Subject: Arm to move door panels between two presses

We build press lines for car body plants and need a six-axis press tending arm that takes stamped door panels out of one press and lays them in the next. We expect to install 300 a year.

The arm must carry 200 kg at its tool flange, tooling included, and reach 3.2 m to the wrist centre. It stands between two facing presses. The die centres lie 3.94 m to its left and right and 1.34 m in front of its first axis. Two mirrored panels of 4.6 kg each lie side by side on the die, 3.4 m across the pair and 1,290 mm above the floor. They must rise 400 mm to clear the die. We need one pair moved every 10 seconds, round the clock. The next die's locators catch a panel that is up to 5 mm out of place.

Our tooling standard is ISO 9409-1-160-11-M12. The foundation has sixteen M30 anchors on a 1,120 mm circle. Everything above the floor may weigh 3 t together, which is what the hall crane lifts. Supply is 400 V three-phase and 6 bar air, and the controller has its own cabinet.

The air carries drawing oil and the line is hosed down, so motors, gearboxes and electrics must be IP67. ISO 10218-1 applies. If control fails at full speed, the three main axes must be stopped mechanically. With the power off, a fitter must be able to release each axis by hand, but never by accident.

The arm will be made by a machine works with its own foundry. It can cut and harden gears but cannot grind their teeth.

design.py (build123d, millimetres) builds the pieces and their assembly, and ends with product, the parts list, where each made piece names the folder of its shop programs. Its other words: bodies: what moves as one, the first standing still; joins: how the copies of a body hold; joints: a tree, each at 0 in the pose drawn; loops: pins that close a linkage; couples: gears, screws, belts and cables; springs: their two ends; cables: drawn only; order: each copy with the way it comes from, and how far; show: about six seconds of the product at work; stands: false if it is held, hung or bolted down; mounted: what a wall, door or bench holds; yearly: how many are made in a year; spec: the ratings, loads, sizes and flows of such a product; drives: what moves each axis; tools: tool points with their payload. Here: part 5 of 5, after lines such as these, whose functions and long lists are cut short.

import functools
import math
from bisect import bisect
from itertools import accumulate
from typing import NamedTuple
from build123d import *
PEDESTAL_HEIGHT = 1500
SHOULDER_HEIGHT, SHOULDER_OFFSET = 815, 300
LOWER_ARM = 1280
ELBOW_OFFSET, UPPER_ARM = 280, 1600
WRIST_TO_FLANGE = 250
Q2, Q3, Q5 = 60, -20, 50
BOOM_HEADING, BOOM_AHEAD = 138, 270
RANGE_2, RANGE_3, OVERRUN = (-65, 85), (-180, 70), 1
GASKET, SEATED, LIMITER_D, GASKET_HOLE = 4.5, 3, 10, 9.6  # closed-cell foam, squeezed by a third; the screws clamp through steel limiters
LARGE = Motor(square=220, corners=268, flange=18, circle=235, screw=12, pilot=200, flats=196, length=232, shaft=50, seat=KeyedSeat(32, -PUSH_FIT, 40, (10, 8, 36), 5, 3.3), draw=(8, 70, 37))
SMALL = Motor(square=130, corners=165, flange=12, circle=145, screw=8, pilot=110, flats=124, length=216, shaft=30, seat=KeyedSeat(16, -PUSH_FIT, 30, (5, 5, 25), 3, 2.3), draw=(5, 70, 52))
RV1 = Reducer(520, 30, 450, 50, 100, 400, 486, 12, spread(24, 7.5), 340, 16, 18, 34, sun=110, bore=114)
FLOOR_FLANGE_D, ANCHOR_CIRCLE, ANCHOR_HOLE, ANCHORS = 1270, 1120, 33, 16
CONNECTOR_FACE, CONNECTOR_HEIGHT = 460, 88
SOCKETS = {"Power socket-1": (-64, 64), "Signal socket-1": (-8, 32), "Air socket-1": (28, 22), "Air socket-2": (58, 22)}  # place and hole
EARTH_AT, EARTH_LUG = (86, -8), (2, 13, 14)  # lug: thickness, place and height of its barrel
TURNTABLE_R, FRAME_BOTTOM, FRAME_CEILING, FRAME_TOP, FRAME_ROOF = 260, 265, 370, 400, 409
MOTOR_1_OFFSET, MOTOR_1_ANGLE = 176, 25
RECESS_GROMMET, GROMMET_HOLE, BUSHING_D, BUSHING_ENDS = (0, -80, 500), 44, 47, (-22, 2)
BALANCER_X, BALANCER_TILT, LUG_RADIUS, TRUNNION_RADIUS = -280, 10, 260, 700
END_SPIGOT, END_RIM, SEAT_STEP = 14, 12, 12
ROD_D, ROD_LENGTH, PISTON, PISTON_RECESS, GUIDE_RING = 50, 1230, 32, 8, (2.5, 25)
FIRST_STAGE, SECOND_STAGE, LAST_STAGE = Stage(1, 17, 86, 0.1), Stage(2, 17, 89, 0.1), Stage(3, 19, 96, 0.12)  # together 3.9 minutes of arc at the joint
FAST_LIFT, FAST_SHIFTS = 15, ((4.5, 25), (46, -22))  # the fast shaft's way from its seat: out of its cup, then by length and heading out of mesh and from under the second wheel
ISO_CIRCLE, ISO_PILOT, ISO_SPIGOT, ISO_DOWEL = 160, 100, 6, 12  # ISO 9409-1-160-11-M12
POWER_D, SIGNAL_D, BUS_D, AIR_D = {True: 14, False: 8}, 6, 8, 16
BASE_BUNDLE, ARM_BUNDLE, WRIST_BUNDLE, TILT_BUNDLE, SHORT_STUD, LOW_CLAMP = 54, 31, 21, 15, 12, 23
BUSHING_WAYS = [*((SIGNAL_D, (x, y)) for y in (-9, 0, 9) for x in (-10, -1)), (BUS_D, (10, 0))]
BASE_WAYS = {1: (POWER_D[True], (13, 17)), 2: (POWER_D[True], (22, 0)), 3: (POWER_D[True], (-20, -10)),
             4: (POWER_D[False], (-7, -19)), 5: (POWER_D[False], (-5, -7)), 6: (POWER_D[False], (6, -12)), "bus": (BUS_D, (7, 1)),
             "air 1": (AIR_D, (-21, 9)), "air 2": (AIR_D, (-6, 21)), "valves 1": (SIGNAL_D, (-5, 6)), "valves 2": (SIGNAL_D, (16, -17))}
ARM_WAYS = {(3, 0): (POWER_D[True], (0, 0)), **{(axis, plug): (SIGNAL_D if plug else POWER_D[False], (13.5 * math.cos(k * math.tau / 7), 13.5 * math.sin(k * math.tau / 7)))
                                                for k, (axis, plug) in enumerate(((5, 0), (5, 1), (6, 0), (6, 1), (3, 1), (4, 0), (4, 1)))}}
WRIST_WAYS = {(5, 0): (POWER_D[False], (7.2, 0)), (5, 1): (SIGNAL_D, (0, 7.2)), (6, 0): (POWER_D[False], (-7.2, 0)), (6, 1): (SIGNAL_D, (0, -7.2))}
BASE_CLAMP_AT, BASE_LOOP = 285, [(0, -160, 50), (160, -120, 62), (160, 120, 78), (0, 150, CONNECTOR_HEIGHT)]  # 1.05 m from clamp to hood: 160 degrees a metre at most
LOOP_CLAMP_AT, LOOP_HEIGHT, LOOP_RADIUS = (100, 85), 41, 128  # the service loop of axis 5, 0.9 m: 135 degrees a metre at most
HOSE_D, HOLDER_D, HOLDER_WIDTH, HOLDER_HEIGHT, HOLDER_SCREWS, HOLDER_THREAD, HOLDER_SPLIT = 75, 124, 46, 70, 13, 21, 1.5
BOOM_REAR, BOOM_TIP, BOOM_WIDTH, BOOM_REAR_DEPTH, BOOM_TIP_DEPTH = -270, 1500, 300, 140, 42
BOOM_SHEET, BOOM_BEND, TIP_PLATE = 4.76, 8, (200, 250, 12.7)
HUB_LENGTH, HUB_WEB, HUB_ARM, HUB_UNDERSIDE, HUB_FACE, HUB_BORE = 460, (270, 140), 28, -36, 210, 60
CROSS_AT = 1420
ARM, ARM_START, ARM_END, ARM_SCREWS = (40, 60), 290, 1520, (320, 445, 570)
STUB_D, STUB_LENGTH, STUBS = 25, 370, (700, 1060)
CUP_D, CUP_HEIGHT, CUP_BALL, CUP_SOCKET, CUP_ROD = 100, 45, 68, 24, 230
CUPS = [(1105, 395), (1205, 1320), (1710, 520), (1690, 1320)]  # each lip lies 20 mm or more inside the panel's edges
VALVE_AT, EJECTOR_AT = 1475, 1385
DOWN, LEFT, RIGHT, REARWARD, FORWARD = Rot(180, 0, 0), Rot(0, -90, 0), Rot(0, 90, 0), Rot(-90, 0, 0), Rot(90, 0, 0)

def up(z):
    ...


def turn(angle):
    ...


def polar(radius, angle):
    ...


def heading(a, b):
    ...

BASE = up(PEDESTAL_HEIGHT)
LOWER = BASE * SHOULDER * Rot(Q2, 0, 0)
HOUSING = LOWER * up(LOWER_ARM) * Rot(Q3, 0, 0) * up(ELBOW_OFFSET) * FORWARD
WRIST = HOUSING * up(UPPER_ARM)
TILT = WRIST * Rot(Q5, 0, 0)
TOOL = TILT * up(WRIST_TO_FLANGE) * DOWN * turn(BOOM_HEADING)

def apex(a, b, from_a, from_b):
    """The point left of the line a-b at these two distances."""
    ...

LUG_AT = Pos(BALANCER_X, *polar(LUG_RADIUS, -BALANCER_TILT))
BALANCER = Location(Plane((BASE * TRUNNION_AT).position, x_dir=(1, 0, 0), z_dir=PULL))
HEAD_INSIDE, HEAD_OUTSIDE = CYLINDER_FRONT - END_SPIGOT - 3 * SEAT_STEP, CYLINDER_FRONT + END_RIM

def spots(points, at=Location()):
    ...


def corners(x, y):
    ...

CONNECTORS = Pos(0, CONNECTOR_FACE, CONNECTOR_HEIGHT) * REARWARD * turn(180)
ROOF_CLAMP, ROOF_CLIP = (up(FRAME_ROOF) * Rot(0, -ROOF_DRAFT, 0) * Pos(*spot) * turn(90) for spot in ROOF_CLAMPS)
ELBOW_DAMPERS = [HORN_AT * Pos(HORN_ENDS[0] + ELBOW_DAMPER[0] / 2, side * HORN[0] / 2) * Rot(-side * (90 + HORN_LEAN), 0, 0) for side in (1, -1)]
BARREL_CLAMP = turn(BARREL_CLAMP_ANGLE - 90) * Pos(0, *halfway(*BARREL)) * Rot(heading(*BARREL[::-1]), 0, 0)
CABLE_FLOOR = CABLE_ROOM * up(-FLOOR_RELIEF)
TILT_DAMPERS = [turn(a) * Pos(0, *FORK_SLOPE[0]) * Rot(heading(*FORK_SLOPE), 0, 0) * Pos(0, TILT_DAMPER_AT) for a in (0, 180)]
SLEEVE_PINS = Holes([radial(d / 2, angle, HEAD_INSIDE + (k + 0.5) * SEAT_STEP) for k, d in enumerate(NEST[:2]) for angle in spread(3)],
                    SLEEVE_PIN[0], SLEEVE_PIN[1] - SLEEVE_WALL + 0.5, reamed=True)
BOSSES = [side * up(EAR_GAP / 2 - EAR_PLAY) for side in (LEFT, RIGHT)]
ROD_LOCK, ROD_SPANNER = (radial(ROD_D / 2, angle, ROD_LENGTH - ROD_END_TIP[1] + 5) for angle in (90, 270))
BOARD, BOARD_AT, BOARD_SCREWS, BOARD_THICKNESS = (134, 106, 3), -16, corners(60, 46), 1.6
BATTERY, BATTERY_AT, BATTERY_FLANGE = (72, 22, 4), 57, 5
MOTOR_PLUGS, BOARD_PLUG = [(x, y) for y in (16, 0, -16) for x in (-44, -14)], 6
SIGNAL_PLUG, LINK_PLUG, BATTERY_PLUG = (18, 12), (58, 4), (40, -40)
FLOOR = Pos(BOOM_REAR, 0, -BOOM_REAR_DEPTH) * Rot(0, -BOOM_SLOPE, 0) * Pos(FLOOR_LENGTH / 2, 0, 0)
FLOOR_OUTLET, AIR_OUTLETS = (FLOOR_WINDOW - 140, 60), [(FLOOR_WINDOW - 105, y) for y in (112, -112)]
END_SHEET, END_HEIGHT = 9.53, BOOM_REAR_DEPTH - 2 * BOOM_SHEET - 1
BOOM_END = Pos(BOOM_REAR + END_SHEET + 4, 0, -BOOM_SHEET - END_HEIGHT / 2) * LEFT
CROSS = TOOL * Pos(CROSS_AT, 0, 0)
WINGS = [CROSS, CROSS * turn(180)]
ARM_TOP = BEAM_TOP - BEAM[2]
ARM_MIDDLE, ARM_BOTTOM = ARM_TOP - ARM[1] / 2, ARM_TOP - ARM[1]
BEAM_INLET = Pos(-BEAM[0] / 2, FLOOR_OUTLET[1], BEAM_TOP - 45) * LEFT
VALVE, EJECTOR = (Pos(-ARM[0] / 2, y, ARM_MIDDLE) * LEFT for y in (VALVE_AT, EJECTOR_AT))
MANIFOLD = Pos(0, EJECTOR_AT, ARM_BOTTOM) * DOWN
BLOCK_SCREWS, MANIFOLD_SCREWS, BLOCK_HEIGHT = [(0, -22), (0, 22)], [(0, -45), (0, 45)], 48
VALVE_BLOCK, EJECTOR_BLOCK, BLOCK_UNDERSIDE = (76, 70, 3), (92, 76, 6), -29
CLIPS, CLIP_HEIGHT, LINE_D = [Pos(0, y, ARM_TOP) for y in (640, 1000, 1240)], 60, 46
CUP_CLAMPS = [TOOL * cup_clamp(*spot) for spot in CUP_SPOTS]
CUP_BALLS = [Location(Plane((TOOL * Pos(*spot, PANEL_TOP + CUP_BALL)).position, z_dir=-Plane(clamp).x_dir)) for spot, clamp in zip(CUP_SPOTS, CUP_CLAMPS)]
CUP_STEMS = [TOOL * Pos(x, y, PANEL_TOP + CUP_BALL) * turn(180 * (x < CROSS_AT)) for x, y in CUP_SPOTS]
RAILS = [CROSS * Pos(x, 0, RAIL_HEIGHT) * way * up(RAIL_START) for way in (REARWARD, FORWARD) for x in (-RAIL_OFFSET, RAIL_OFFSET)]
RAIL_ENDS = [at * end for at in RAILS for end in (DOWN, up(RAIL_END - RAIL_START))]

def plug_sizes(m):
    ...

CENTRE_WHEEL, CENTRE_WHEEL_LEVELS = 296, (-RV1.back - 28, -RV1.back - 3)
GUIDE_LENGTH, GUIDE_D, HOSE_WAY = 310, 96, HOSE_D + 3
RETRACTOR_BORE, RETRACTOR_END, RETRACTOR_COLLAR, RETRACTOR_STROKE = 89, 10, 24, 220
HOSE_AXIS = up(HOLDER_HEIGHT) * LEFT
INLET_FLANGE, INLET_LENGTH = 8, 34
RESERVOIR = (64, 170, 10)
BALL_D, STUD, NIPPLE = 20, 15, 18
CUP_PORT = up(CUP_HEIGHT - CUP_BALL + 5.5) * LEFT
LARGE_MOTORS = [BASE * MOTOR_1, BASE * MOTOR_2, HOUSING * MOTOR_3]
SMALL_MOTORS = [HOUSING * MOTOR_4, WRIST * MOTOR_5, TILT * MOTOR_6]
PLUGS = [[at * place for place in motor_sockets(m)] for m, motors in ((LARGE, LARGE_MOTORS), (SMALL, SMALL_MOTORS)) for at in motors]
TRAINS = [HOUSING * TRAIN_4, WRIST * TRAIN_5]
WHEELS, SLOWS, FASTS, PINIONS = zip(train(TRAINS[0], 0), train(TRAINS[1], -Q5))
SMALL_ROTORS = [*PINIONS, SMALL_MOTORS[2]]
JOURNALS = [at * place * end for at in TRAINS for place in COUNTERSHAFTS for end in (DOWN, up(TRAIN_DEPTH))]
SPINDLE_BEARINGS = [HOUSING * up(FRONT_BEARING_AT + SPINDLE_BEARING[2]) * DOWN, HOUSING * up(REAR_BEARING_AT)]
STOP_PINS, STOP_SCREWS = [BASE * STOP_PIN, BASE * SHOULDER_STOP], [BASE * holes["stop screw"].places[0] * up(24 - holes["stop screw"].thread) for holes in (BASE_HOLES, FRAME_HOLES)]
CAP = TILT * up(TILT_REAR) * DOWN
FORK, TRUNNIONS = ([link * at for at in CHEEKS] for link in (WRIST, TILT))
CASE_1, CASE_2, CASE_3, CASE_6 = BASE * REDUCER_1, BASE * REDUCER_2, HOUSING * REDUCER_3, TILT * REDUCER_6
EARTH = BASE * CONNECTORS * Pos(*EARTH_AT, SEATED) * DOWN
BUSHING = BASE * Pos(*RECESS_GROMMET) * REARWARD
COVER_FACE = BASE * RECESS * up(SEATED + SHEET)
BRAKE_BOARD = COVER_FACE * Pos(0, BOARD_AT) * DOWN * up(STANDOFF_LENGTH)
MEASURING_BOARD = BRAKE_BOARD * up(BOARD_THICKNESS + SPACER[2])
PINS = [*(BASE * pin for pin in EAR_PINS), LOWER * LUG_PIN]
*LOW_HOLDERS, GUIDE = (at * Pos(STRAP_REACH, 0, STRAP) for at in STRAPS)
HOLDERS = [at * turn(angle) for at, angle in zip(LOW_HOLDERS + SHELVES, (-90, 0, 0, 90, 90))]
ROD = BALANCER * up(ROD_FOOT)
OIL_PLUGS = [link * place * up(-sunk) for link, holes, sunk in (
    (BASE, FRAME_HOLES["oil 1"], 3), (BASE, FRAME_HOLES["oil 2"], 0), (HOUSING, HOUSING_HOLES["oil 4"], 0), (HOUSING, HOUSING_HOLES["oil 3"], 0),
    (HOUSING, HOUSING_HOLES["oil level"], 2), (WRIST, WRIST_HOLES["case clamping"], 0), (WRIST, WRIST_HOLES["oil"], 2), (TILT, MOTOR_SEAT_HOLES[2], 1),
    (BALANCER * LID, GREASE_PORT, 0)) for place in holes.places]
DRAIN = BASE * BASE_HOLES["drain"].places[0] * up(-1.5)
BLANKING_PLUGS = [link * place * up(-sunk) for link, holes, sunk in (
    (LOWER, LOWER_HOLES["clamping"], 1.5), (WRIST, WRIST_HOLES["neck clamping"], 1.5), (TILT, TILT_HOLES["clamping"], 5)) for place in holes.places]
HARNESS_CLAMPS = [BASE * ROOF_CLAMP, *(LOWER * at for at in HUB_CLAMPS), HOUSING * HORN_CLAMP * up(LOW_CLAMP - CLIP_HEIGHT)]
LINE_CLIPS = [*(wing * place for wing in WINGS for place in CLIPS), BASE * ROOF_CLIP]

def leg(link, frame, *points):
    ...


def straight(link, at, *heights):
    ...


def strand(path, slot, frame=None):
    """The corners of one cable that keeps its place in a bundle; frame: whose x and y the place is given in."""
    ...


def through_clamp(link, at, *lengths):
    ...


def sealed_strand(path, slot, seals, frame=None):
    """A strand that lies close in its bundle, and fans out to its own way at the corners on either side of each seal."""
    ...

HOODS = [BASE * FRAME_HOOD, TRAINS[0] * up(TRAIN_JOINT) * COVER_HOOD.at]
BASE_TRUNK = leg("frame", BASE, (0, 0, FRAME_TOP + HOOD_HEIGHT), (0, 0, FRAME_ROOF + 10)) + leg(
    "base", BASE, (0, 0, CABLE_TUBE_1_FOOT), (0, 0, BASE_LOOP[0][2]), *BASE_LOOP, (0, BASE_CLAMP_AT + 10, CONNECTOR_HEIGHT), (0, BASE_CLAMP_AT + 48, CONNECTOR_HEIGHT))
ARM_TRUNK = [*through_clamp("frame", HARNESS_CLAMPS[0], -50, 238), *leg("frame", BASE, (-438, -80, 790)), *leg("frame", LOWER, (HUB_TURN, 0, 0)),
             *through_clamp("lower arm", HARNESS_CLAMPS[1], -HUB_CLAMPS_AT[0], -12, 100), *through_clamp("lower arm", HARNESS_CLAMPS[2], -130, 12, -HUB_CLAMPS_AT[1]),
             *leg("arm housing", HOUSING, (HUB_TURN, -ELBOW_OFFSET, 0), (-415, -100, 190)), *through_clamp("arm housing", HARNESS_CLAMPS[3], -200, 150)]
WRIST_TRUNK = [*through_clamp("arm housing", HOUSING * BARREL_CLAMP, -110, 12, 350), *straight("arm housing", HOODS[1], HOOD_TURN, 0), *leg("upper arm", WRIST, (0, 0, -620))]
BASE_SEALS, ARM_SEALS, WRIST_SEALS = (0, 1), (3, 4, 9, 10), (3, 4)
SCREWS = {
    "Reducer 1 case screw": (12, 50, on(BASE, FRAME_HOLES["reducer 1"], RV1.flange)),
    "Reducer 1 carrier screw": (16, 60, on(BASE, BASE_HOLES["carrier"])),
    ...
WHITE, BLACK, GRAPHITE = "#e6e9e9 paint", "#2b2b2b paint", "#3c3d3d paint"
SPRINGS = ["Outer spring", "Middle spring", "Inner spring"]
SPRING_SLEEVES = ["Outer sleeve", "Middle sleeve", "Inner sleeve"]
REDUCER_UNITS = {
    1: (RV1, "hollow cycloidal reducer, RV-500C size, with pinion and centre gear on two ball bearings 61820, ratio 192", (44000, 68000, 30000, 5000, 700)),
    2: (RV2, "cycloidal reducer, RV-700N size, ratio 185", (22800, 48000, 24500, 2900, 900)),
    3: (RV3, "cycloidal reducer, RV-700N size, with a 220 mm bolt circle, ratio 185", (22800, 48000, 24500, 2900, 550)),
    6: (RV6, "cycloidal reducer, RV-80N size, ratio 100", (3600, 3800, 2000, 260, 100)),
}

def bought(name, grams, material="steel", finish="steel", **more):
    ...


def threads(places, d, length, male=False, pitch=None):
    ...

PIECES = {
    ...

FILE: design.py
    "Power socket": bought("sealed keyed flange socket, shell size 40, 630 V, nine poles of 75 A for motors 1 to 3, nine smaller ones and earth", 420, "aluminium", "aluminium"),
    "Signal socket": bought("sealed keyed flange socket, 19 poles, 60 V 10 A", 90, "aluminium", "aluminium"),
    "Air socket": bought("flanged bulkhead air coupling G1/2, 10 bar", 90, "brass", "brass"),
    "Brake release button": bought("sealed momentary push button switch for boards, 24 V 3 A", 4, "PA6", "black plastic"),
    "Backup battery": bought("lithium primary battery pack 7.2 V 7 Ah with fuse and protection, in a sealed panel holder with lid", 120, "PA6", "#d8dada plastic"),
    "Hose holder": bought("hinged conduit holder, size 70", 380, "PA6", "#dcdfdf plastic", threads=threads(spots(corners(HOLDER_SCREWS, HOLDER_SCREWS), DOWN), 8, HOLDER_THREAD)),
    **{name: bought(f"retractor for conduit, size 70, {RETRACTOR_STROKE} mm stroke, 60 to 140 N", grams, "PA6", "#dcdfdf plastic") for name, grams in (("Guide sleeve", 800), ("Retractor collar", 50))},
    "Guide holder": bought("hinged clip for a sliding sleeve, size 70", 300, "PA6", "#dcdfdf plastic", threads=threads(spots(corners(HOLDER_SCREWS, HOLDER_SCREWS), DOWN), 8, HOLDER_THREAD)),
    "Hose inlet": bought("conduit flange, size 70", 130, "PA6", "#8c8c88 plastic"),
    "Line clip": bought("hinged conduit clip, size 48, on an M8 stud", 50, "PA6", "black plastic", threads=threads([up(0)], 8, SHORT_STUD, True)),
    "Rail plug": bought("ribbed end plug for tube 40 x 3", 6, "LDPE", "grey plastic"),
    "Swivel socket": bought("lockable ball mount for suction cups, M10, with a port for 8 mm tube", 60, threads=threads([up(CUP_SOCKET + STUD)], 10, STUD, True)),
    "Swivel ball": bought("lockable ball mount for suction cups, M10, with a port for 8 mm tube", 50, threads=threads([up(CUP_HEIGHT - CUP_BALL)], 10, 12, True)),
    "Suction cup": bought("bellows suction cup, 100 mm, oil resistant, M10", 130, "rubber NBR", "#1558e8 plastic", threads=threads([up(CUP_HEIGHT)], 10, 15)),
    "Valve block": bought("solenoid valve block 24 V 4 W, suck and blow off, with vacuum sensor", 600, "aluminium", "#8f9090 paint"),
    "Vacuum generator": bought("multi-stage vacuum ejector with silencer and four suction ports", 650, "aluminium", "aluminium"),
    "Air reservoir": bought("compressed air reservoir 0.4 l, 10 bar", 450, "aluminium", BLACK),
    "Panel": bought("door panel, the press line's work", 4600, "steel DC01", prop=True),
}


# ---- Names of copies
def one(*names):
    return [f"{name}-1" for name in names]


def some(name, *numbers):
    return [f"{name}-{k}" for k in numbers]


def run(name, first, last):
    return some(name, *range(first, last + 1))


def batch(name, size, *which):
    """Whole sets of a piece that comes in sets of this size."""
    return [copy for k in which for copy in run(name, size * (k - 1) + 1, size * k)]


def every(*names):
    return [copy for name in names for copy in run(name, 1, len(SCREWS[name][2]))]


def motor_name(axis):
    return ("Large motor", axis) if axis <= 3 else ("Small motor", axis - 3)


def motor_part(axis, part):
    name, k = motor_name(axis)
    return f"{name} {part}-{k}"


def motor_body(axis):
    name, k = motor_name(axis)
    return [motor_part(axis, part) for part in ("housing", "stator", "brake", "resolver", "cover")] + batch(f"{name} bearing", 2, k)


def motor_screws(axis):
    name, k = motor_name(axis)
    return batch(f"{name} screw", 4, k)


def motor_plugs(axis):
    return [f"Power plug-{axis}", f"Motor plug-{axis}"] if axis <= 3 else run("Motor plug", 2 * axis - 4, 2 * axis - 3)


def draw_screw(axis):
    return f"Large draw screw-{axis}" if axis <= 3 else f"Small draw screw-{axis - 3}"


def fixed_motor(axis):
    return [*motor_body(axis), motor_part(axis, "O-ring"), *motor_plugs(axis), *motor_screws(axis)]


def pinion(axis):
    return f"Reducer {axis} input gear-1" if axis in REDUCER_UNITS else f"Motor pinion-{axis - 3}"


def case_side(axis):
    return [*one(f"Reducer {axis} case", f"Reducer {axis} O-ring"), *run(f"Reducer {axis} main bearing", 1, 2), *every(f"Reducer {axis} case screw")]


def carrier_side(axis):
    return [*one(f"Reducer {axis} carrier", f"Reducer {axis} cycloid stage"), *every(f"Reducer {axis} carrier screw")]


def hose_screws(*which):
    return batch("Strap screw", 2, *which) + batch("Holder screw", 2, *which)


BODIES = {
    "base": one("Base"),
    "frame": [*one("Frame", "Frame seal", "Recess bushing", "Recess gasket", "Recess cover", "Brake release board", "Measurement board", "Backup battery", "Hose strap", "Hose holder"),
              *run("Standoff", 1, 4), *run("Board spacer", 1, 4), *run("Brake release button", 1, 6), *every("Recess cover screw", "Battery screw", "Board screw"),
              *run("Sealing boot", 1, 6), *run("Gasket limiter", 7, 14), "Harness clamp-1", "Line clip-7", "Button guard-1", *every("Guard screw"),
              "Stop pin-2", "Stop damper-2", "Stop set screw-2", "Centre gear bearing-2", "Cable hood-1", "Frame bushing-1", *batch("Hood screw", 4, 1),
              *case_side(1), *case_side(2), *fixed_motor(1), *fixed_motor(2), *run("Oil plug", 1, 4), *run("Pivot pin", 1, 2), *run("Pin screw", 1, 4), *run("Strap post", 1, 2), *hose_screws(1)],
    "lower arm": [*one("Lower arm", "Shoulder cover", "Elbow cover"), *run("Hub grommet", 1, 2), *every("Hub cover screw"), *carrier_side(2), *carrier_side(3),
                  "Pivot pin-3", *run("Pin screw", 5, 6), *run("Hose strap", 2, 3), *run("Hose holder", 2, 3), *hose_screws(2, 3), *run("Harness clamp", 2, 3), *run("Rod end spacer", 1, 2),
                  "Eye bearing inner ring-1", *run("Blanking plug", 1, 8)],
    "arm housing": [*one("Arm housing", "Arm gear cover", "Nose seal", "Cover seal", "Elbow bracket"), "Hose holder-4", *hose_screws(5), *case_side(3), *fixed_motor(3), *fixed_motor(4),
                    *run("Spindle bearing outer ring", 1, 2), *run("Shaft bearing outer ring", 1, 4), *run("Cover dowel", 1, 2), *every("Arm cover screw"), *run("Oil plug", 5, 10),
                    *run("Shaft shim", 1, 2), *run("Elbow damper", 1, 2), *one("Elbow harness clamp", "Wrist harness clamp", "Tube bushing"), "Cable hood-2", *batch("Hood screw", 4, 2)],
    "upper arm": [*one("Spindle", "Tab washer", "Lock nut", "Arm cable tube", "Output wheel", "Arm tube", "Tube gasket", "Tube cover", "Wrist housing", "Wrist gear cover", "Wrist cable cover",
                       "Heat shield", "Loop harness clamp", "Neck strap", "Guide holder", "Guide sleeve", "Retractor collar"), "Hose strap-4", "Hose holder-5", *hose_screws(4, 6), *fixed_motor(5), *run("Oil plug", 11, 14),
                  *run("Shaft shim", 3, 4), *run("Tilt damper", 1, 2), *run("Gasket limiter", 15, 20), *run("Root dowel", 1, 2), *run("Root washer", 1, 12), *run("Blanking plug", 9, 10),
                  *run("Spindle bearing inner ring", 1, 2), *run("Shaft bearing outer ring", 5, 8), *run("Tilt bearing outer ring", 1, 2), *run("Tilt seal", 1, 2),
                  *run("Cover dowel", 3, 4), *run("Wrist dowel", 1, 2), *every("Spindle wheel screw", "Tube root screw", "Tube cover screw", "Wrist screw", "Wrist cover screw", "Shield screw")],
    "tilt housing": [*one("Tilt housing", "Cap gasket", "Tilt cap", "Motor seat"), "Output wheel-2", *run("Trunnion", 1, 2), *run("Tilt bearing inner ring", 1, 2), *case_side(6), *fixed_motor(6),
                     *every("Tilt wheel screw", "Trunnion screw", "Tilt cap screw"), *run("Tilt shim", 1, 2), *run("Oil plug", 15, 16), *run("Blanking plug", 11, 14)],
    "tool": [*one("Tool flange", "Flange dowel", "Boom shell", "Boom hub", "Boom floor", "Boom end", "Boom nose", "Tip plate", "Hose inlet", "Hanger", "Cross beam"), *carrier_side(6),
             *every("Boom screw", "Boom side screw", "Inlet screw", "Hanger screw", "Beam screw", "Tooling arm screw", "Block screw", "Rail clamp screw", "Rod clamp screw"),
             *[copy for count, names in ((2, ("Tooling arm", "Valve block", "Vacuum generator", "Air reservoir", "Panel")), (4, ("Stub", "Stub set screw", "Rail")), (6, ("Line clip",)),
                                         (8, ("Rail plug", "Cup rod", "Swivel socket", "Swivel ball", "Suction cup")), (16, ("Cross clamp",))) for name in names for copy in run(name, 1, count)]],
    "balancer": [*one("Balancer tube", "Balancer head", "Balancer lid", "Guide bush", *SPRINGS, *SPRING_SLEEVES), *run("Sleeve pin", 1, 6), *run("Trunnion boss", 1, 2), *run("Pivot bush", 1, 2), "Oil plug-17"],
    "balancer rod": one("Piston", "Guide ring", "Piston rod", "Piston screw", "Rod end", "Rod set screw", "Eye bearing outer ring"),
    "centre gear": one("Reducer 1 centre gear"),
    **{f"rotor {axis}": [motor_part(axis, "rotor"), pinion(axis), motor_part(axis, "key"), draw_screw(axis)] for axis in range(1, 7)},
    **{f"{speed.lower()} shaft {k + 3}": [f"{speed} shaft-{k}", f"{wheel} wheel-{k}", f"{speed} key-{k}", *batch("Shaft bearing inner ring", 2, 2 * k - n)]
       for k in (1, 2) for speed, wheel, n in (("Slow", "Second", 1), ("Fast", "First", 0))},
}


def joined(how, host, guests):
    return [[guest, host, how] for guest in guests]


JOINS = [
    *joined("weld", "Pedestal tube-1", one("Floor flange", "Pedestal cap")),  # MAG fillet welds
    *joined("weld", "Pedestal cap-1", one("Mounting plate")),
    *joined("weld", "Balancer tube-1", [*one("Balancer head", "Balancer lid"), *run("Trunnion boss", 1, 2)]),  # in short, cooled runs; the lid holds the piston in if the rod should part
    *joined("weld", "Boom shell-1", one("Boom floor", "Boom nose", "Tip plate")),  # TIG
    *joined("glue", "Boom shell-1", one("Boom hub", "Boom end")),  # toughened epoxy; the side screws are tightened once it has set
    *joined("press", "Mounting plate-1", one("Base dowel", "Diamond pin")),
    *joined("press", "Base-1", one("Base cable tube")),
    *joined("press", "Base cable tube-1", one("Cable liner")),
    *[[f"Stop damper-{k}", f"Stop pin-{k}", "press"] for k in (1, 2)],
    *joined("press", "Frame-1", one("Frame seal", "Recess bushing")),
    *[[f"Hub grommet-{k}", cover, "press"] for k, cover in enumerate(one("Shoulder cover", "Elbow cover"), 1)],
    *joined("press", "Recess cover-1", run("Standoff", 1, 4)),
    *joined("solder", "Brake release board-1", run("Brake release button", 1, 6)),
    *joined("press", "Balancer head-1", [*one("Guide bush"), *run("Sleeve pin", 1, 6)]),
    *joined("snap", "Piston-1", one("Guide ring")),
    *joined("press", "Rod end-1", one("Eye bearing outer ring")),
    *[[f"Pivot bush-{k}", f"Trunnion boss-{k}", "press"] for k in (1, 2)],
    *joined("press", "Arm housing-1", ["Nose seal-1", *run("Spindle bearing outer ring", 1, 2), *run("Cover dowel", 1, 2)]),
    *joined("press", "Arm gear cover-1", one("Cover seal")),
    *joined("press", "Spindle-1", [*one("Arm cable tube", "Spindle bearing inner ring"), *run("Root dowel", 1, 2)]),
    *[[bushing, f"Cable hood-{k}", "press"] for k, bushing in enumerate(one("Frame bushing", "Tube bushing"), 1)],
    *joined("press", "Arm tube-1", run("Wrist dowel", 1, 2)),
    *joined("press", "Wrist housing-1", [*run("Tilt seal", 1, 2), *run("Tilt bearing outer ring", 1, 2), *run("Cover dowel", 3, 4)]),
    *[join for host, k in (("Arm housing-1", 1), ("Arm gear cover-1", 2), ("Wrist housing-1", 5), ("Wrist gear cover-1", 6))
      for join in joined("press", host, some("Shaft bearing outer ring", k, k + 2))],
    *[join for k in (1, 2) for speed, n in (("Slow", 1), ("Fast", 0)) for join in joined("press", f"{speed} shaft-{k}", batch("Shaft bearing inner ring", 2, 2 * k - n))],
    *[[f"{wheel} wheel-{k}", f"{speed} shaft-{k}", "press"] for k in (1, 2) for speed, wheel in (("Slow", "Second"), ("Fast", "First"))],  # wheel at 150 C, shaft chilled
    *[join for axis in range(1, 7) for join in joined("press", motor_part(axis, "cover"), motor_plugs(axis))],  # pushed on and locked by their coupling nuts
    *joined("clamp", "Guide sleeve-1", one("Guide holder")),
    *joined("press", "Boom hub-1", one("Flange dowel")),
    *[join for k in range(1, 5) for join in joined("clamp", f"Rail-{k}", batch("Cross clamp", 2, k, k + 4))],
    *[join for k in range(1, 5) for join in joined("press", f"Rail-{k}", batch("Rail plug", 2, k))],
    *[[f"Cross clamp-{k + 1}", f"Stub-{k // 4 * 2 + k % 2 + 1}", "clamp"] for k in range(8)],
    *[[f"Cross clamp-{k + 8}", f"Cup rod-{k}", "clamp"] for k in range(1, 9)],
]


# ---- Joints
def way(at):
    return Plane(at).z_dir


def hinge(name, carrier, moves, at, limits=None, pose=0):
    return {"name": name, "type": "hinge", "on": carrier, "moves": moves, "at": at.position, "axis": way(at), **({"range": [v - pose for v in limits]} if limits else {})}


def stretch(angle):
    """Distance from the balancer's trunnions to its eye at this angle of axis 2."""
    return math.dist(polar(LUG_RADIUS, angle), (TRUNNION_RADIUS, 0))


MOTOR_LINKS = ("frame", "frame", "arm housing", "arm housing", "upper arm", "tilt housing")
# The ranges are the bare robot's. With hose pack and boom the controller narrows axes 3 to 6
# Axis 4 then turns 90 each way (its loop needs 0.60 m of 0.63), and axis 6 from -80 to 180 (its loop has 1.30 m, and 0.22 more in the retractor).
# Axes 1 and 2 have a stop pin, axes 3 and 5 two dampers; axes 4 and 6, of more than a turn, end at the controller's limits.
JOINTS = [
    hinge("axis 1", "base", "frame", BASE * up(FRAME_BOTTOM), (-170, 170)),
    hinge("axis 2", "frame", "lower arm", LOWER * RIGHT, RANGE_2, Q2),
    hinge("axis 3", "lower arm", "arm housing", LOWER * up(LOWER_ARM) * RIGHT, RANGE_3, Q3),
    hinge("axis 4", "arm housing", "upper arm", HOUSING, (-300, 300)),
    hinge("axis 5", "upper arm", "tilt housing", WRIST * RIGHT, (-120, 120), Q5),
    hinge("axis 6", "tilt housing", "tool", TILT * up(WRIST_TO_FLANGE), (-300, 300), BOOM_AHEAD - BOOM_HEADING),
    hinge("balancer swing", "frame", "balancer", BALANCER * RIGHT, (-2, 45)),
    {"name": "balancer stroke", "type": "slide", "on": "balancer", "moves": "balancer rod", "at": (BALANCER * up(HEAD_OUTSIDE)).position, "axis": way(BALANCER),
     "range": [stretch(0) - stretch(Q2) - 1, stretch(RANGE_2[1]) - stretch(Q2) + 1]},
    hinge("centre gear", "base", "centre gear", CASE_1 * up(-RV1.back) * DOWN),
    *[hinge(f"rotor {k}", link, f"rotor {k}", at) for k, (link, at) in enumerate(zip(MOTOR_LINKS, LARGE_MOTORS + SMALL_MOTORS), 1)],
    *[hinge(f"{speed} shaft {k}", MOTOR_LINKS[k - 1], f"{speed} shaft {k}", places[k - 4]) for k in (4, 5) for speed, places in (("slow", SLOWS), ("fast", FASTS))],
]
CENTRE_RATIO = CENTRE_WHEEL / (2 * MOTOR_1_OFFSET - CENTRE_WHEEL)
COUPLES = [
    # The centre gear's turns count against the base, and rotor 1's against the frame that carries it.
    {"follows": "centre gear", "drive": "axis 1", "ratio": 1 - 192 / CENTRE_RATIO, "between": one("Reducer 1 centre gear", "Reducer 1 case"), "unit": True},
    {"follows": "rotor 1", "drive": "centre gear", "ratio": 192 / (192 / CENTRE_RATIO - 1), "between": one("Reducer 1 input gear", "Reducer 1 centre gear"), "unit": True},
    *[{"follows": f"rotor {k}", "drive": f"axis {k}", "ratio": ratio, "between": [pinion(k), f"Reducer {k} cycloid stage-1"], "unit": True} for k, ratio in ((2, -185), (3, -185), (6, 100))],
    *[{"follows": f"{follower} {k + 3}", "drive": f"{driver} {k + 3}", "ratio": sign * stage.wheel / stage.pinion, "between": [f"{small}-{k}", f"{wheel}-{k}"]}
      for k in (1, 2) for follower, driver, sign, stage, small, wheel in (
          ("slow shaft", "axis", 1, LAST_STAGE, "Slow shaft", "Output wheel"), ("fast shaft", "slow shaft", -1, SECOND_STAGE, "Fast shaft", "Second wheel"),
          ("rotor", "fast shaft", -1, FIRST_STAGE, "Motor pinion", "First wheel"))],
]

# ---- Order of assembly
def put(names, at=Location(), travel=150):
    """One step: the copies come in against the z axis of this place."""
    return {"put": [names] if isinstance(names, str) else names, "from": way(at), "travel": travel}


def stacked(names, at=Location(), travel=150):
    return [put(name, at, travel) for name in names]


def driven(names):
    """Steps that drive these screws, each along its own axis."""
    steps = {}
    for name in names:
        piece, _, k = name.rpartition("-")
        _, length, places = SCREWS[piece]
        at = places[int(k) - 1]
        steps.setdefault((piece, *(round(v, 3) for v in way(at))), put([], at, length + 2))["put"].append(name)
    return list(steps.values())


def aside(name, steps, at=Location(), travel=400):
    """A group that is built on the bench, and the step that fits it."""
    return [{"group": name, "steps": steps}, put("@" + name, at, travel)]


def fit_motor(axis):
    at = (LARGE_MOTORS + SMALL_MOTORS)[axis - 1]
    rotor = (LARGE_MOTORS + SMALL_ROTORS)[axis - 1]
    steps = [put([*motor_body(axis), motor_part(axis, "rotor")]), *aside(f"pinion {axis}", [put(pinion(axis)), put(motor_part(axis, "key"), rotor * RIGHT)], at), *driven([draw_screw(axis)]),
             put(motor_part(axis, "O-ring"), at), put(motor_plugs(axis), at * FORWARD)]
    return [*aside(f"motor {axis}", steps, at * DOWN), *driven(motor_screws(axis))]


def fit_reducer(axis, at):
    unit = [*one(*(f"Reducer {axis} {part}" for part in ("case", "carrier", "cycloid stage"))), *run(f"Reducer {axis} main bearing", 1, 2)]
    unit += ["Reducer 1 centre gear-1", *run("Centre gear bearing", 1, 2)] * (axis == 1)
    return [*aside(f"reducer {axis}", [put(unit), put(f"Reducer {axis} O-ring-1", at * DOWN)], at), *driven(every(f"Reducer {axis} case screw"))]


def both_rings(name, *numbers):
    return some(f"{name} bearing outer ring", *numbers) + some(f"{name} bearing inner ring", *numbers)


def fit_train(k, cover, extras=()):
    """All cones go on to their shafts hot, on the bench press; the shims are peeled to the measured heights of the shafts and depths of the cover's seats."""
    at, first = TRAINS[k - 1], 4 * k - 3
    cones = [put(f"Shaft bearing inner ring-{n}", JOURNALS[n - 1]) for n in range(first, first + 4)]
    under_wheel = [way(at) * FAST_LIFT, *(way(at * turn(angle) * RIGHT) * length for length, angle in FAST_SHIFTS), way(at) * 400]
    return [
        put(some("Shaft bearing outer ring", first, first + 2), at),
        *aside(f"slow shaft {k + 3}", [put(f"Slow shaft-{k}"), put(f"Slow key-{k}", SLOWS[k - 1] * RIGHT), put(f"Second wheel-{k}", at), *cones[:2]], at),
        {"group": f"fast shaft {k + 3}", "steps": [put(f"Fast shaft-{k}"), put(f"Fast key-{k}", FASTS[k - 1] * RIGHT), put(f"First wheel-{k}", at * DOWN), *cones[2:]]},
        {"put": [f"@fast shaft {k + 3}"], "path": under_wheel}, put(batch("Cover dowel", 2, k), at),
        *aside(f"gear cover {k + 3}", [put(cover), *stacked([batch("Shaft shim", 2, k), some("Shaft bearing outer ring", first + 1, first + 3), *extras], at * DOWN)], at),  # on flange sealant
    ]


def pin_sleeve(sleeve, first):
    return [put(sleeve, BALANCER * DOWN), *[put(f"Sleeve pin-{k}", BALANCER * SLEEVE_PINS.places[k - 1], 20) for k in range(first, first + 3)]]


def fit_stop(k):
    return [*stacked([f"Stop pin-{k}", f"Stop damper-{k}"], STOP_PINS[k - 1]), put(f"Stop set screw-{k}", STOP_SCREWS[k - 1], 45)]


def fit_hood(k, bushing):
    return [put(f"Cable hood-{k}", HOODS[k - 1], 40), *driven(batch("Hood screw", 4, k)), put(bushing, HOODS[k - 1], 40)]


def fit_holder(k, bracket, holder, at, foot):
    return [*aside(f"hose holder {k}", [put(bracket), put(holder, foot), *driven(batch("Holder screw", 2, k))], at), *driven(batch("Strap screw", 2, k))]


def fit_plugs(first, last, name="Oil plug", places=OIL_PLUGS):
    return [put(f"{name}-{k}", places[k - 1], 20) for k in range(first, last + 1)]


def fit_blanks(first, last):
    return fit_plugs(first, last, "Blanking plug", BLANKING_PLUGS)


def fit_cup(k):
    clamp, ball = CUP_CLAMPS[k - 1], CUP_BALLS[k - 1]
    steps = [put(f"Cross clamp-{k + 8}"), put(f"Cup rod-{k}", clamp * RIGHT, 250), *driven([f"Rod clamp screw-{k + 8}"]),
             put([f"Swivel socket-{k}", f"Swivel ball-{k}"], ball * DOWN), put(f"Suction cup-{k}", DOWN)]
    return [*aside(f"cup arm {k}", steps, RAILS[(k - 1) // 2] * (DOWN if k % 2 else Rot())), *driven([f"Rail clamp screw-{k + 8}"])]


def fit_rail(k):
    steps = [put(f"Rail-{k}"), *stacked(batch("Cross clamp", 2, k), RAILS[k - 1], 750), *driven(batch("Rail clamp screw", 2, k)), *fit_cup(2 * k - 1), *fit_cup(2 * k),
             *[put(f"Rail plug-{n}", RAIL_ENDS[n - 1], 20) for n in (2 * k - 1, 2 * k)]]
    return [*aside(f"rail {k}", steps, CROSS * (LEFT if k % 2 else RIGHT)), *driven(batch("Rod clamp screw", 2, k))]


def fit_wing(k):
    wing = WINGS[k - 1]
    return [
        put(f"Tooling arm-{k}", wing * REARWARD, 200), *driven(batch("Tooling arm screw", 3, k)),
        put(batch("Stub", 2, k), wing * RIGHT, 300), put(batch("Stub set screw", 2, k)), put(batch("Line clip", 3, k)),
        *stacked([f"Valve block-{k}", f"Vacuum generator-{k}"], wing * LEFT), put(f"Air reservoir-{k}", DOWN), *driven(batch("Block screw", 6, k)),
        *fit_rail(2 * k - 1), *fit_rail(2 * k),
    ]


ORDER = [
    *stacked(one("Floor flange", "Pedestal tube", "Pedestal cap", "Mounting plate")), put(one("Base dowel", "Diamond pin")),
    *aside("turret", [
        put("Frame-1"), *fit_reducer(1, CASE_1),
        *aside("foot", [*stacked(one("Base", "Base cable tube", "Carrier O-ring")), *fit_stop(1), put("Drain plug-1", DRAIN, 20)], DOWN),
        *driven(every("Reducer 1 carrier screw")),
    ]),
    *stacked(run("Foot washer", 1, 8) + run("Foot bolt", 1, 8), travel=95), put("Frame seal-1"), put("Cable liner-1", travel=300), *fit_hood(1, "Frame bushing-1"),
    *fit_plugs(1, 4), put("Recess bushing-1", REARWARD, 40),
    *fit_reducer(2, CASE_2), *fit_stop(2), *fit_motor(1), *fit_motor(2), put(["Harness clamp-1", "Line clip-7"], ROOF_CLAMP, 20),
    put("Lower arm-1", LEFT, 400), *driven(every("Reducer 2 carrier screw")), *fit_blanks(1, 8),
    *aside("arm housing", [
        put("Arm housing-1"), *fit_plugs(5, 10), *[put(f"Spindle bearing outer ring-{k}", at * DOWN) for k, at in enumerate(SPINDLE_BEARINGS, 1)],
        *aside("spindle", [put("Spindle-1"), put(run("Root dowel", 1, 2), HOUSING), *stacked(one("Nose seal", "Spindle bearing inner ring", "Arm cable tube"), TRAINS[0], 400)], HOUSING),  # a split ring backs the seal
        *stacked(["Spindle bearing inner ring-2", *one("Tab washer", "Lock nut", "Output wheel")], TRAINS[0]), *driven(every("Spindle wheel screw")),
        *fit_train(1, "Arm gear cover-1", one("Cover seal")), *driven(every("Arm cover screw")), *fit_hood(2, "Tube bushing-1"),
        *[put(f"Elbow damper-{k}", HOUSING * at, 20) for k, at in enumerate(ELBOW_DAMPERS, 1)],
        put("Elbow harness clamp-1", HARNESS_CLAMPS[3], 20), put("Wrist harness clamp-1", HOUSING * BARREL_CLAMP, 20),
        *fit_reducer(3, CASE_3), *fit_motor(3), *fit_motor(4), *fit_holder(5, "Elbow bracket-1", "Hose holder-4", LEFT, HOLDERS[3]),
    ], RIGHT),
    *driven(every("Reducer 3 carrier screw")), put(run("Harness clamp", 2, 3), LEFT, 220),
    put("Arm tube-1", HOUSING), put(run("Root washer", 1, 12), HOUSING), *driven(every("Tube root screw")), put(run("Wrist dowel", 1, 2), HOUSING),
    *aside("wrist", [
        put("Wrist housing-1"), *fit_plugs(11, 14), *fit_blanks(9, 10), *[put(f"Tilt damper-{k}", WRIST * at, 20) for k, at in enumerate(TILT_DAMPERS, 1)],
        *aside("tilt housing", [
            put("Tilt housing-1"), *fit_blanks(11, 14), *aside("drive 6", [put("Motor seat-1"), *fit_plugs(15, 16), *fit_motor(6)], TILT), *fit_reducer(6, CASE_6),
            put("Tool flange-1", TILT), *driven(every("Reducer 6 carrier screw")), *stacked(one("Cap gasket", "Tilt cap"), CAP), *driven(every("Tilt cap screw")),
        ], WRIST),
        *[step for k, at in enumerate(FORK, 1) for step in stacked([f"Tilt seal-{k}", both_rings("Tilt", k), f"Tilt shim-{k}", f"Trunnion-{k}"], at)],  # on flange sealant
        *driven(every("Trunnion screw")), put("Output wheel-2", FORK[0]), *driven(every("Tilt wheel screw")), *fit_train(2, "Wrist gear cover-1"), *fit_motor(5),
        put("Heat shield-1", FORK[1]), *driven(every("Shield screw")), put("Loop harness clamp-1", FORK[1]), put("Wrist cable cover-1", FORK[1]), *driven(every("Wrist cover screw")),
    ], WRIST),
    *[step for name in every("Wrist screw") for step in driven([name])],
    # The springs are compressed in a press; a fork between head and rod end holds them until the pins are in, with the arm upright.
    *aside("balancer", [
        put("Balancer tube-1"), *[put(f"{name}-{k}", at) for name in ("Trunnion boss", "Pivot bush") for k, at in enumerate(BOSSES, 1)],
        *aside("head", [put("Balancer head-1"), *pin_sleeve("Inner sleeve-1", 1), *pin_sleeve("Middle sleeve-1", 4)], BALANCER, 850),
        put("Guide bush-1", BALANCER), *stacked(one("Outer sleeve", *SPRINGS), BALANCER * DOWN, 1250),
        *aside("piston", [put("Piston rod-1"), *stacked(one("Piston", "Guide ring"), BALANCER * DOWN), *driven(every("Piston screw"))], BALANCER * DOWN, 1550),
        *aside("rod end", [put("Rod end-1"), put(both_rings("Eye", 1), RIGHT), put("Rod end spacer-1", LEFT), put("Rod end spacer-2", RIGHT)], BALANCER),
        put("Rod set screw-1", ROD * ROD_LOCK, 20), put("Balancer lid-1", BALANCER * DOWN), *fit_plugs(17, 17),
    ], BALANCER * DOWN, 900),
    *[put(f"Pivot pin-{k}", at, 85) for k, at in enumerate(PINS, 1)], *driven(every("Pin screw")),
    *aside("recess gasket", stacked(["Recess gasket-1", run("Gasket limiter", 7, 14)], RIGHT), RIGHT, 60),
    *aside("boards", [
        put("Recess cover-1"), put(run("Standoff", 1, 4), RIGHT), put(run("Sealing boot", 1, 6), RIGHT), put(one("Backup battery", "Button guard"), RIGHT), *driven(every("Battery screw", "Guard screw")),
        *aside("brake release", [put("Brake release board-1"), put(run("Brake release button", 1, 6), RIGHT)], LEFT),
        put(run("Board spacer", 1, 4), LEFT), put("Measurement board-1", LEFT), *driven(every("Board screw")),
    ], RIGHT),
    *driven(every("Recess cover screw")),
    {"put": one("Base harness clamp"), "path": [(0, 0, SHORT_STUD + 1), (0, CONNECTOR_FACE - BASE_CLAMP_AT + 20, 0)]},
    *aside("connector gasket", stacked(["Connector gasket-1", run("Gasket limiter", 1, 6)], REARWARD), REARWARD, 60),
    *aside("connectors", [*stacked(["Connector plate-1", *SOCKETS], REARWARD), put("Earth lug-1", EARTH), *driven(every("Socket screw", "Earth screw"))], REARWARD),
    *driven(every("Connector plate screw")),
    put(one("Shoulder cover", "Elbow cover"), LEFT), *driven(every("Hub cover screw")), put(run("Hub grommet", 1, 2), LEFT),
    *aside("tube gasket", stacked(["Tube gasket-1", run("Gasket limiter", 15, 20)], RIGHT), RIGHT, 60), put("Tube cover-1", RIGHT), *driven(every("Tube cover screw")),
    put(run("Strap post", 1, 2), LEFT), *[step for k in (1, 2, 3) for step in fit_holder(k, f"Hose strap-{k}", f"Hose holder-{k}", LEFT, LEFT)],
    *fit_holder(4, "Hose strap-4", "Guide holder-1", GUIDE, GUIDE), put(one("Guide sleeve", "Retractor collar"), HOUSING, 400),
    *fit_holder(6, "Neck strap-1", "Hose holder-5", HOLDERS[4], HOLDERS[4]),
    *aside("boom", [
        put("Boom shell-1"), *stacked(one("Tip plate", "Boom nose", "Boom floor"), DOWN),
        {"put": one("Boom hub"), "path": [way(DOWN) * (BOOM_SHEET + ISO_SPIGOT + 2), way(TOOL * LEFT) * (HUB_LENGTH - BOOM_REAR)]},
        *driven(every("Boom side screw")), put("Flange dowel-1"), put("Boom end-1", TOOL * BOOM_END),
        put("Hose inlet-1", TOOL * BOOM_END), *driven(every("Inlet screw")),
    ], DOWN, 100),
    *driven(every("Boom screw")),
    *aside("tooling", [put("Cross beam-1"), put("Hanger-1"), *driven(every("Beam screw")), *fit_wing(1), *fit_wing(2)], DOWN, 60),
    *driven(every("Hanger screw")), put(run("Panel", 1, 2), DOWN, 50),
]


# ---- Cables
def cable(d, *parts, bend=0, finish="black rubber"):
    """A cable along these corners, each rounded to the bend's radius or as far as its legs allow."""
    path = [corner for part in parts for corner in part]
    legs = [b - a for (_, a), (_, b) in zip(path, path[1:])]
    tangents = [0, *(math.tan(math.radians(a.get_angle(b) / 2)) for a, b in zip(legs, legs[1:])), 0]
    room = [(v.length - 0.5) / max(a + b, 1e-6) for v, a, b in zip(legs, tangents, tangents[1:])]
    ways = [v.normalized() for v in legs]
    through = [[*path[0], ways[0]]]
    for k, (link, corner) in enumerate(path[1:-1]):
        reach = tangents[k + 1] * min(bend or 8 * d, room[k], room[k + 1])
        through += [[link, corner - ways[k] * reach, ways[k]], [link, corner + ways[k + 1] * reach, ways[k + 1]]] if reach > 0.5 else [[link, corner, ways[k]]]
    return {"d": d, "finish": finish, "through": [*through, [*path[-1], ways[-1]]]}


BUNDLE_BEND, RISER_BEND, HOSE_BEND = 45, 50, 240
SOCKET_BACKS = {name: CONNECTORS * Pos(x, 0, SEATED - 14) for name, (x, _) in SOCKETS.items()}


def riser(socket_name, pole, line, top):
    """From a socket through the base's clamp, round its loop, and up the tube of axis 1 through the hood."""
    back, (_, slot) = (SOCKET_BACKS[socket_name] * Pos(*pole)).position, BASE_WAYS[line]
    return leg("base", BASE * Pos(back), (0, 0), (0, -38)) + sealed_strand(BASE_TRUNK, slot, BASE_SEALS, BASE)[::-1] + leg("frame", BASE, (*slot, top))


def from_board(at, slot):
    """From a plug of the measurement board through the recess's bushing."""
    x, y, z = (BASE.inverse() * MEASURING_BOARD * Pos(*at, BOARD_THICKNESS + BOARD_PLUG)).position
    return leg("frame", BASE, (x, y, z), (slot[0], y, z)) + straight("frame", BUSHING * Pos(slot[0], -slot[1]), -42, *BUSHING_ENDS, 32)


def to_motor(axis, plug_number, approach=45):
    _, length = plug_sizes(LARGE if axis <= 3 else SMALL)[plug_number]
    return straight(MOTOR_LINKS[axis - 1], PLUGS[axis - 1][plug_number], length + approach, length)


TILT_LOOP = leg("upper arm", WRIST * CABLE_FLOOR * up(LOOP_HEIGHT), (270, 0), (235, 0), (LOOP_CLAMP_AT[0] + 35, LOOP_CLAMP_AT[1]), (LOOP_CLAMP_AT[0] - 25, LOOP_CLAMP_AT[1]),
                *[polar(LOOP_RADIUS, angle) for angle in range(90, 360, 45)], (LOOP_RADIUS - 20, 0), (0, 0))


def along_arm(axis, plug_number):
    """The way from the frame to a plug of motor 3, 4, 5 or 6."""
    path = sealed_strand(ARM_TRUNK, ARM_WAYS[axis, plug_number][1], ARM_SEALS)
    if axis == 3:
        return path + leg("arm housing", HOUSING, (130, -200, 262 - 20 * plug_number)) + to_motor(axis, plug_number, 60 + 15 * plug_number)
    if axis == 4:
        return path + leg("arm housing", HOUSING, (150, -150 + 10 * plug_number, 178)) + to_motor(axis, plug_number, 65)
    (_, slot), side = WRIST_WAYS[axis, plug_number], 1 - 2 * plug_number
    path += leg("arm housing", HOUSING, (120 + slot[0], -146 + slot[1], 193)) + sealed_strand(WRIST_TRUNK, slot, WRIST_SEALS)
    if axis == 5:
        return path + leg("upper arm", WRIST, (10, side * 8, -470)) + to_motor(axis, plug_number, 55)
    beside = side * (TILT_BUNDLE - WRIST_WAYS[axis, plug_number][0]) / 2
    return [*path, *leg("upper arm", WRIST, (0, side * 20, -470), (40, side * 12, -350), (168, side * 12, -350)), *strand(TILT_LOOP, (0, beside), WRIST),
            *leg("tilt housing", TILT, (80, beside, 0), (80, side * 5, -109)), *to_motor(axis, plug_number, 16)]


def motor_cables(axis):
    d, board = POWER_D[axis <= 3], from_board(MOTOR_PLUGS[axis - 1], BUSHING_WAYS[axis - 1][1])
    pole = polar(18, 60 * axis)
    if axis == 1:
        power = riser("Power socket-1", pole, axis, 570) + leg("frame", BASE, (-70, 200, 605), (-70, 290, 605)) + to_motor(1, 0, 75)
        signal = board + leg("frame", BASE, (-45, -25, 540), (-70, 215, 585)) + to_motor(1, 1, 55)
    elif axis == 2:
        power = riser("Power socket-1", pole, axis, 700) + leg("frame", BASE, (200, -10, 780)) + to_motor(2, 0, 80)
        signal = board + leg("frame", BASE, (10, -40, 690), (200, -70, 745)) + to_motor(2, 1, 70)
    else:
        power = riser("Power socket-1", pole, axis, 500 + 3 * axis) + along_arm(axis, 0)
        signal = board + leg("frame", BASE, (-80, -10, 490)) + along_arm(axis, 1)
    return [cable(d, power, bend=BUNDLE_BEND if axis > 2 else RISER_BEND), cable(SIGNAL_D, signal, bend=BUNDLE_BEND)]


RINGS = [at * HOSE_AXIS for at in HOLDERS]
LOWER_HOSE = [*straight("frame", RINGS[0], HOLDER_WIDTH / 2, -220), *straight("lower arm", RINGS[1], -300, 150),
              *straight("lower arm", RINGS[2], 200, -210), *straight("arm housing", RINGS[3], 265, -HOLDER_WIDTH / 2)]
ELBOW_LOOP = leg("arm housing", HOUSING, (-157, 88, 100), (-25, 208, 150), (135, 200, 115), (208, 30, 175))
UPPER_HOSE = [*straight("upper arm", GUIDE * HOSE_AXIS, GUIDE_LENGTH + 20, -110), *straight("upper arm", RINGS[4], -110, 130),
              *leg("upper arm", WRIST, (340, 105, -10)), *leg("tool", TOOL, (-570, -90, 110)), *straight("tool", TOOL * BOOM_END, 215, END_SHEET + INLET_FLANGE)]
OUTLET = TOOL * FLOOR * Pos(*FLOOR_OUTLET)
BEAM_HOSE = [*straight("tool", OUTLET, BOOM_SHEET, -100), *straight("tool", CROSS * BEAM_INLET, 0)]


def wing_hose(wing):
    height = ARM_TOP + CLIP_HEIGHT
    return [*leg("tool", wing, (0, 185, -80), (0, 240, -80), (0, 340, height), (0, 1300, height), (0, 1590, -62)),
            *leg("tool", wing * MANIFOLD, (0, -205, BLOCK_HEIGHT / 2), (0, -RESERVOIR[1] / 2, BLOCK_HEIGHT / 2))]


def suction_tube(wing, side, k):
    """From the ejector to a cup; those to the inner cups are tied to the stubs."""
    x, y = CUPS[k]
    across, height = math.copysign(75, x - CROSS_AT), ARM_MIDDLE + STUB_D / 2 + 4.5
    port = leg("tool", wing * EJECTOR * Pos(0, (-8, 8, -24, 24)[k], 38), (BLOCK_UNDERSIDE, 0), (-105, 0))
    run_in = leg("tool", CROSS, (across, side * 1260, -245), (across, side * 1100, height), (across, side * 660, height))
    return port + run_in * (y < STUBS[0]) + straight("tool", CUP_STEMS[k + 4 * (side < 0)] * CUP_PORT, 70, NIPPLE)


def tool_lines(wing, side):
    """A wing's air, from its socket by reservoir, valves and ejector to the cups, and its valve cable; what runs in a conduit isn't drawn"""
    mouth = through_clamp("frame", LINE_CLIPS[-1], -50, 355) + leg("frame", BASE, (-530, 450, 520)) + straight("frame", RINGS[0], 160, HOLDER_WIDTH / 2)
    inlet = straight("tool", TOOL * BOOM_END, END_SHEET + INLET_FLANGE, -400)
    number = 1 + (side < 0)
    risers = [cable(AIR_D, riser(f"Air socket-{number}", (0, 0), f"air {number}", 505 + 15 * number), strand(mouth, (9 * side, 0)), bend=RISER_BEND),
              cable(SIGNAL_D, riser("Signal socket-1", (7 * side, -5), f"valves {number}", 540 + 8 * number), strand(mouth, (0, 12 * side)), bend=BUNDLE_BEND)]
    air = [strand(inlet, (0, 9 * side)) + leg("tool", TOOL, (1150, 112 * side, -34), (1290, 112 * side, -28), (1350, 112 * side, -80), (CROSS_AT, 112 * side, -80), (CROSS_AT, 150 * side, -80)) + wing_hose(wing)[:1]]
    valves = [[*strand(inlet, (12 * side, 0)), *strand(leg("tool", OUTLET, (-200, 0, 24), (-30, 0, 24), (0, 0, 24)) + BEAM_HOSE[:1], (5 * side, 0))],
              [*leg("tool", CROSS * BEAM_INLET, (0, 5 * side, 0), (0, 5 * side, -40)),
               *leg("tool", wing, (-32, 260, -124), (-32, 1100, -124), (-38, 1290, -180), (-38, 1440, -180), (-38, VALVE_AT + 22, -212)),  # tied to the stubs
               *leg("tool", wing * VALVE, (BLOCK_UNDERSIDE, 22, 18))]]
    feed = leg("tool", wing * VALVE * Pos(0, -20), (-62, 0, (RESERVOIR[0] - ARM[0]) / 2), (-62, 0, 40), (BLOCK_UNDERSIDE, 0, 40))
    links = [leg("tool", wing * VALVE, (height, -VALVE_BLOCK[1] / 2, 24)) + leg("tool", wing * EJECTOR, (height, EJECTOR_BLOCK[1] / 2, 24)) for height in (-10, 14)]  # drive air, blow-off
    return [*risers, *[cable(d, path, bend=HOSE_BEND) for d, paths in ((AIR_D, air), (SIGNAL_D, valves)) for path in paths], cable(LINE_D, wing_hose(wing), bend=HOSE_BEND),
            *[cable(8, tube, finish="#9a9c9e plastic") for tube in (feed, *links, *(suction_tube(wing, side, k) for k in range(len(CUPS))))]]


def board_plug(board, at, *heights):
    return straight("frame", board * Pos(*at, BOARD_THICKNESS), *heights)


CABLES = [
    *[each for axis in range(1, 7) for each in motor_cables(axis)],
    cable(BUS_D, riser("Signal socket-1", (0, 6), "bus", 500), from_board(SIGNAL_PLUG, BUSHING_WAYS[-1][1])[::-1], bend=BUNDLE_BEND),
    cable(4, leg("base", BASE * SOCKET_BACKS["Power socket-1"], (0, -27, 0), (0, -27, -30)), straight("base", EARTH * Pos(0, EARTH_LUG[1]), 44, EARTH_LUG[2]), finish="#7fae2a plastic"),
    cable(2, board_plug(BRAKE_BOARD, LINK_PLUG, BOARD_PLUG, 15), leg("frame", BRAKE_BOARD, (72, LINK_PLUG[1], 16), (72, LINK_PLUG[1], 43)),
          board_plug(MEASURING_BOARD, LINK_PLUG, 15, BOARD_PLUG), finish="grey plastic"),
    *[cable(1.5, straight("frame", COVER_FACE * Pos(20 * pole, BATTERY_AT), -50, -72), board_plug(MEASURING_BOARD * Pos(1.25 * pole, 0), BATTERY_PLUG, 28, BOARD_PLUG), finish=finish)
      for pole, finish in ((-1, "#c0281e plastic"), (1, "black plastic"))],
    *[cable(HOSE_D, hose, bend=HOSE_BEND) for hose in (LOWER_HOSE, UPPER_HOSE)],
    cable(LINE_D, ELBOW_LOOP, UPPER_HOSE[:1]),
    cable(LINE_D, BEAM_HOSE),
    *[each for wing, side in zip(WINGS, (1, -1)) for each in tool_lines(wing, side)],
]


# ---- The press cycle
def station(swing, boom, reach, height, bank=0, pitch=0):
    """Axis values that put the flange, facing down, at this reach and height, with the boom on this heading; bank and pitch tilt it."""
    forearm = math.hypot(UPPER_ARM, ELBOW_OFFSET)
    wrist = (reach - SHOULDER_OFFSET, height + WRIST_TO_FLANGE - PEDESTAL_HEIGHT - SHOULDER_HEIGHT)
    elbow = apex((0, 0), wrist, LOWER_ARM, forearm)
    lean, dip = 90 - heading((0, 0), elbow), heading((0, 0), (UPPER_ARM, ELBOW_OFFSET)) - heading(elbow, wrist)
    return {"axis 1": swing, "axis 2": lean - Q2, "axis 3": dip - lean - Q3, "axis 4": bank, "axis 5": 90 - dip - pitch - Q5, "axis 6": BOOM_HEADING + swing - boom}


PRESS_SWING, DIE_REACH, DIE_HEIGHT, TRAVEL_HEIGHT = 62, 2850, 1600, 2000
UNLOAD, LOAD = (-PRESS_SWING, BOOM_AHEAD - 90, DIE_REACH), (PRESS_SWING, BOOM_AHEAD + 90, DIE_REACH)
WAITING, PEEL = station(25, BOOM_AHEAD, 1600, 2650, 20, 20), 6
# The panels are peeled off the die and carried across in one swing, with the boom outward: axis 6 is 28 degrees off its zero at either press, where its hose loop needs 1.2 m.
# Each move is timed to stay under the drives' peak torques and speeds.
SHOW = [{"move": move, "seconds": seconds} for move, seconds in (
    (station(*UNLOAD, TRAVEL_HEIGHT), 1.4), (station(*UNLOAD, DIE_HEIGHT), 0.5), (station(*UNLOAD, TRAVEL_HEIGHT, PEEL), 0.5),
    (station(*LOAD, TRAVEL_HEIGHT), 2.3), (station(*LOAD, DIE_HEIGHT), 0.5), (station(*LOAD, TRAVEL_HEIGHT), 0.5),
    (WAITING, 1.4), ({f"axis {k}": 0 for k in range(1, 7)}, 1.2))]

product = {
    "name": "Six-axis press tending arm, 200 kg, 3.2 m",
    "yearly": 300,
    "pieces": PIECES,
    "bodies": BODIES,
    "joins": JOINS,
    "joints": JOINTS,
    "loops": [{"between": ["balancer rod", "lower arm"], "at": (LOWER * LUG_AT).position, "axis": way(RIGHT)}],
    "couples": COUPLES,
    "springs": [{"copy": copy, "from": ["balancer rod", (ROD * up(PISTON_RECESS + k * SEAT_STEP)).position], "to": ["balancer", (BALANCER * up(HEAD_INSIDE + k * SEAT_STEP)).position]}
                for k, copy in enumerate(one(*SPRINGS[::-1]))],
    # The motor's rated torque, and its peak, x ratio x efficiency (cycloidal 0.85, spur train 0.94), or the gearing's rating where that is less.
    # The speeds are top speeds, held for moments under less than the rated torque. The balancer takes up to 12.5 kN m off axis 2.
    "drives": [{"joint": f"axis {k}", "by": [motor_part(k, "stator"), motor_part(k, "rotor")], "rated": rated, "peak": peak, "speed": speed, "brake": True} for k, rated, peak, speed in (
        (1, 4900, 12250, 110), (2, 7000, 17290, 129), (3, 7000, 17290, 129), (4, 1190, 2300, 150), (5, 1190, 2300, 120), (6, 780, 1960, 240))],
    "tools": [{"on": "Tool flange-1", "at": TOOL.position, "payload_kg": 200}],  # boom, tooling and panels count toward it

    # The controller stands in a cabinet of its own; its floor cables end at the base's sockets.
    # Rails: 400 V three-phase from six drive modules (32 A and 74 A peak for motors 1 to 3; 8 A and 19 A peak for 4 to 6), at the power socket;
    #   24 V 8 A for the brakes, switched in both poles, 24 V 2 A for the boards and the release buttons, and 24 V 0.5 A for the valves, fused in the controller, at the signal socket;
    #   3.3 V from the measurement board's converter, which runs from 24 V behind a 0.5 A fuse or from the 7.2 V 7 Ah battery;
    #   on the battery only the turns are counted: 0.8 mA with the exciters pulsed, which lasts a year;
    #   6 bar air at the two air sockets, one for each wing of the tooling.
    # Motors: one screened cable each from the power socket (4 x 6 mm2, 14 mm; 4 x 1.5 mm2, 8 mm); its earth core bonds the motor and the link that carries it.
    # Earth: a lead of its own to the connector plate, which bonds the base through six screws and limiters on bare seats.
    # Brakes (24 V, 1.4 A and 0.6 A): from the controller's first brake contactor or one of six release buttons, through the brake release board, the flat link and a pair
    #   in the motor's 6 mm signal cable, and back through its second contactor. A 33 V suppressor across each coil lets it drop out quickly.
    #   With the power off, a release box on the signal socket (24 V battery, key switch) feeds the buttons and takes the brakes' current back.
    # Resolvers: sine exciters and twelve differential 24-bit converters of the measurement board, three pairs in the same cable; RS-485 to the controller in the 8 mm cable.
    # Valves and vacuum sensors: the controller's inputs and outputs, one 6 mm cable a wing, beside its air hose in the hose pack.
    # Stop: the cell's two-channel circuit opens the controller's motor and brake contactors, and all six brakes close by their springs.
    #   Either brake contactor alone closes them; the measurement board reads both lines, and a short that bridges one bars the next start.
    "cables": CABLES,
    "order": ORDER,
    "show": SHOW,
    "stands": False,
    "mounted": one("Floor flange"),
    "spec": {
        "grams": 2550000,  # estimated: robot 1,600 kg, pedestal 860, boom with tooling and panels 90
        "volts": 400,
        "ip": 67,  # motors, gearboxes, plugs and the boards' recess; the hollow links are closed by plugs, seals with a way for each cable, and covers on gaskets or sealant
        "loads": [{"on": "Tool flange-1", "newtons": 1960, "way": [0, 0, -1], "at": TOOL.position}],
        "mates": [["Tool flange-1", f"PCD {ISO_CIRCLE}"], ["Floor flange-1", f"PCD {ANCHOR_CIRCLE}"]],
    },
}
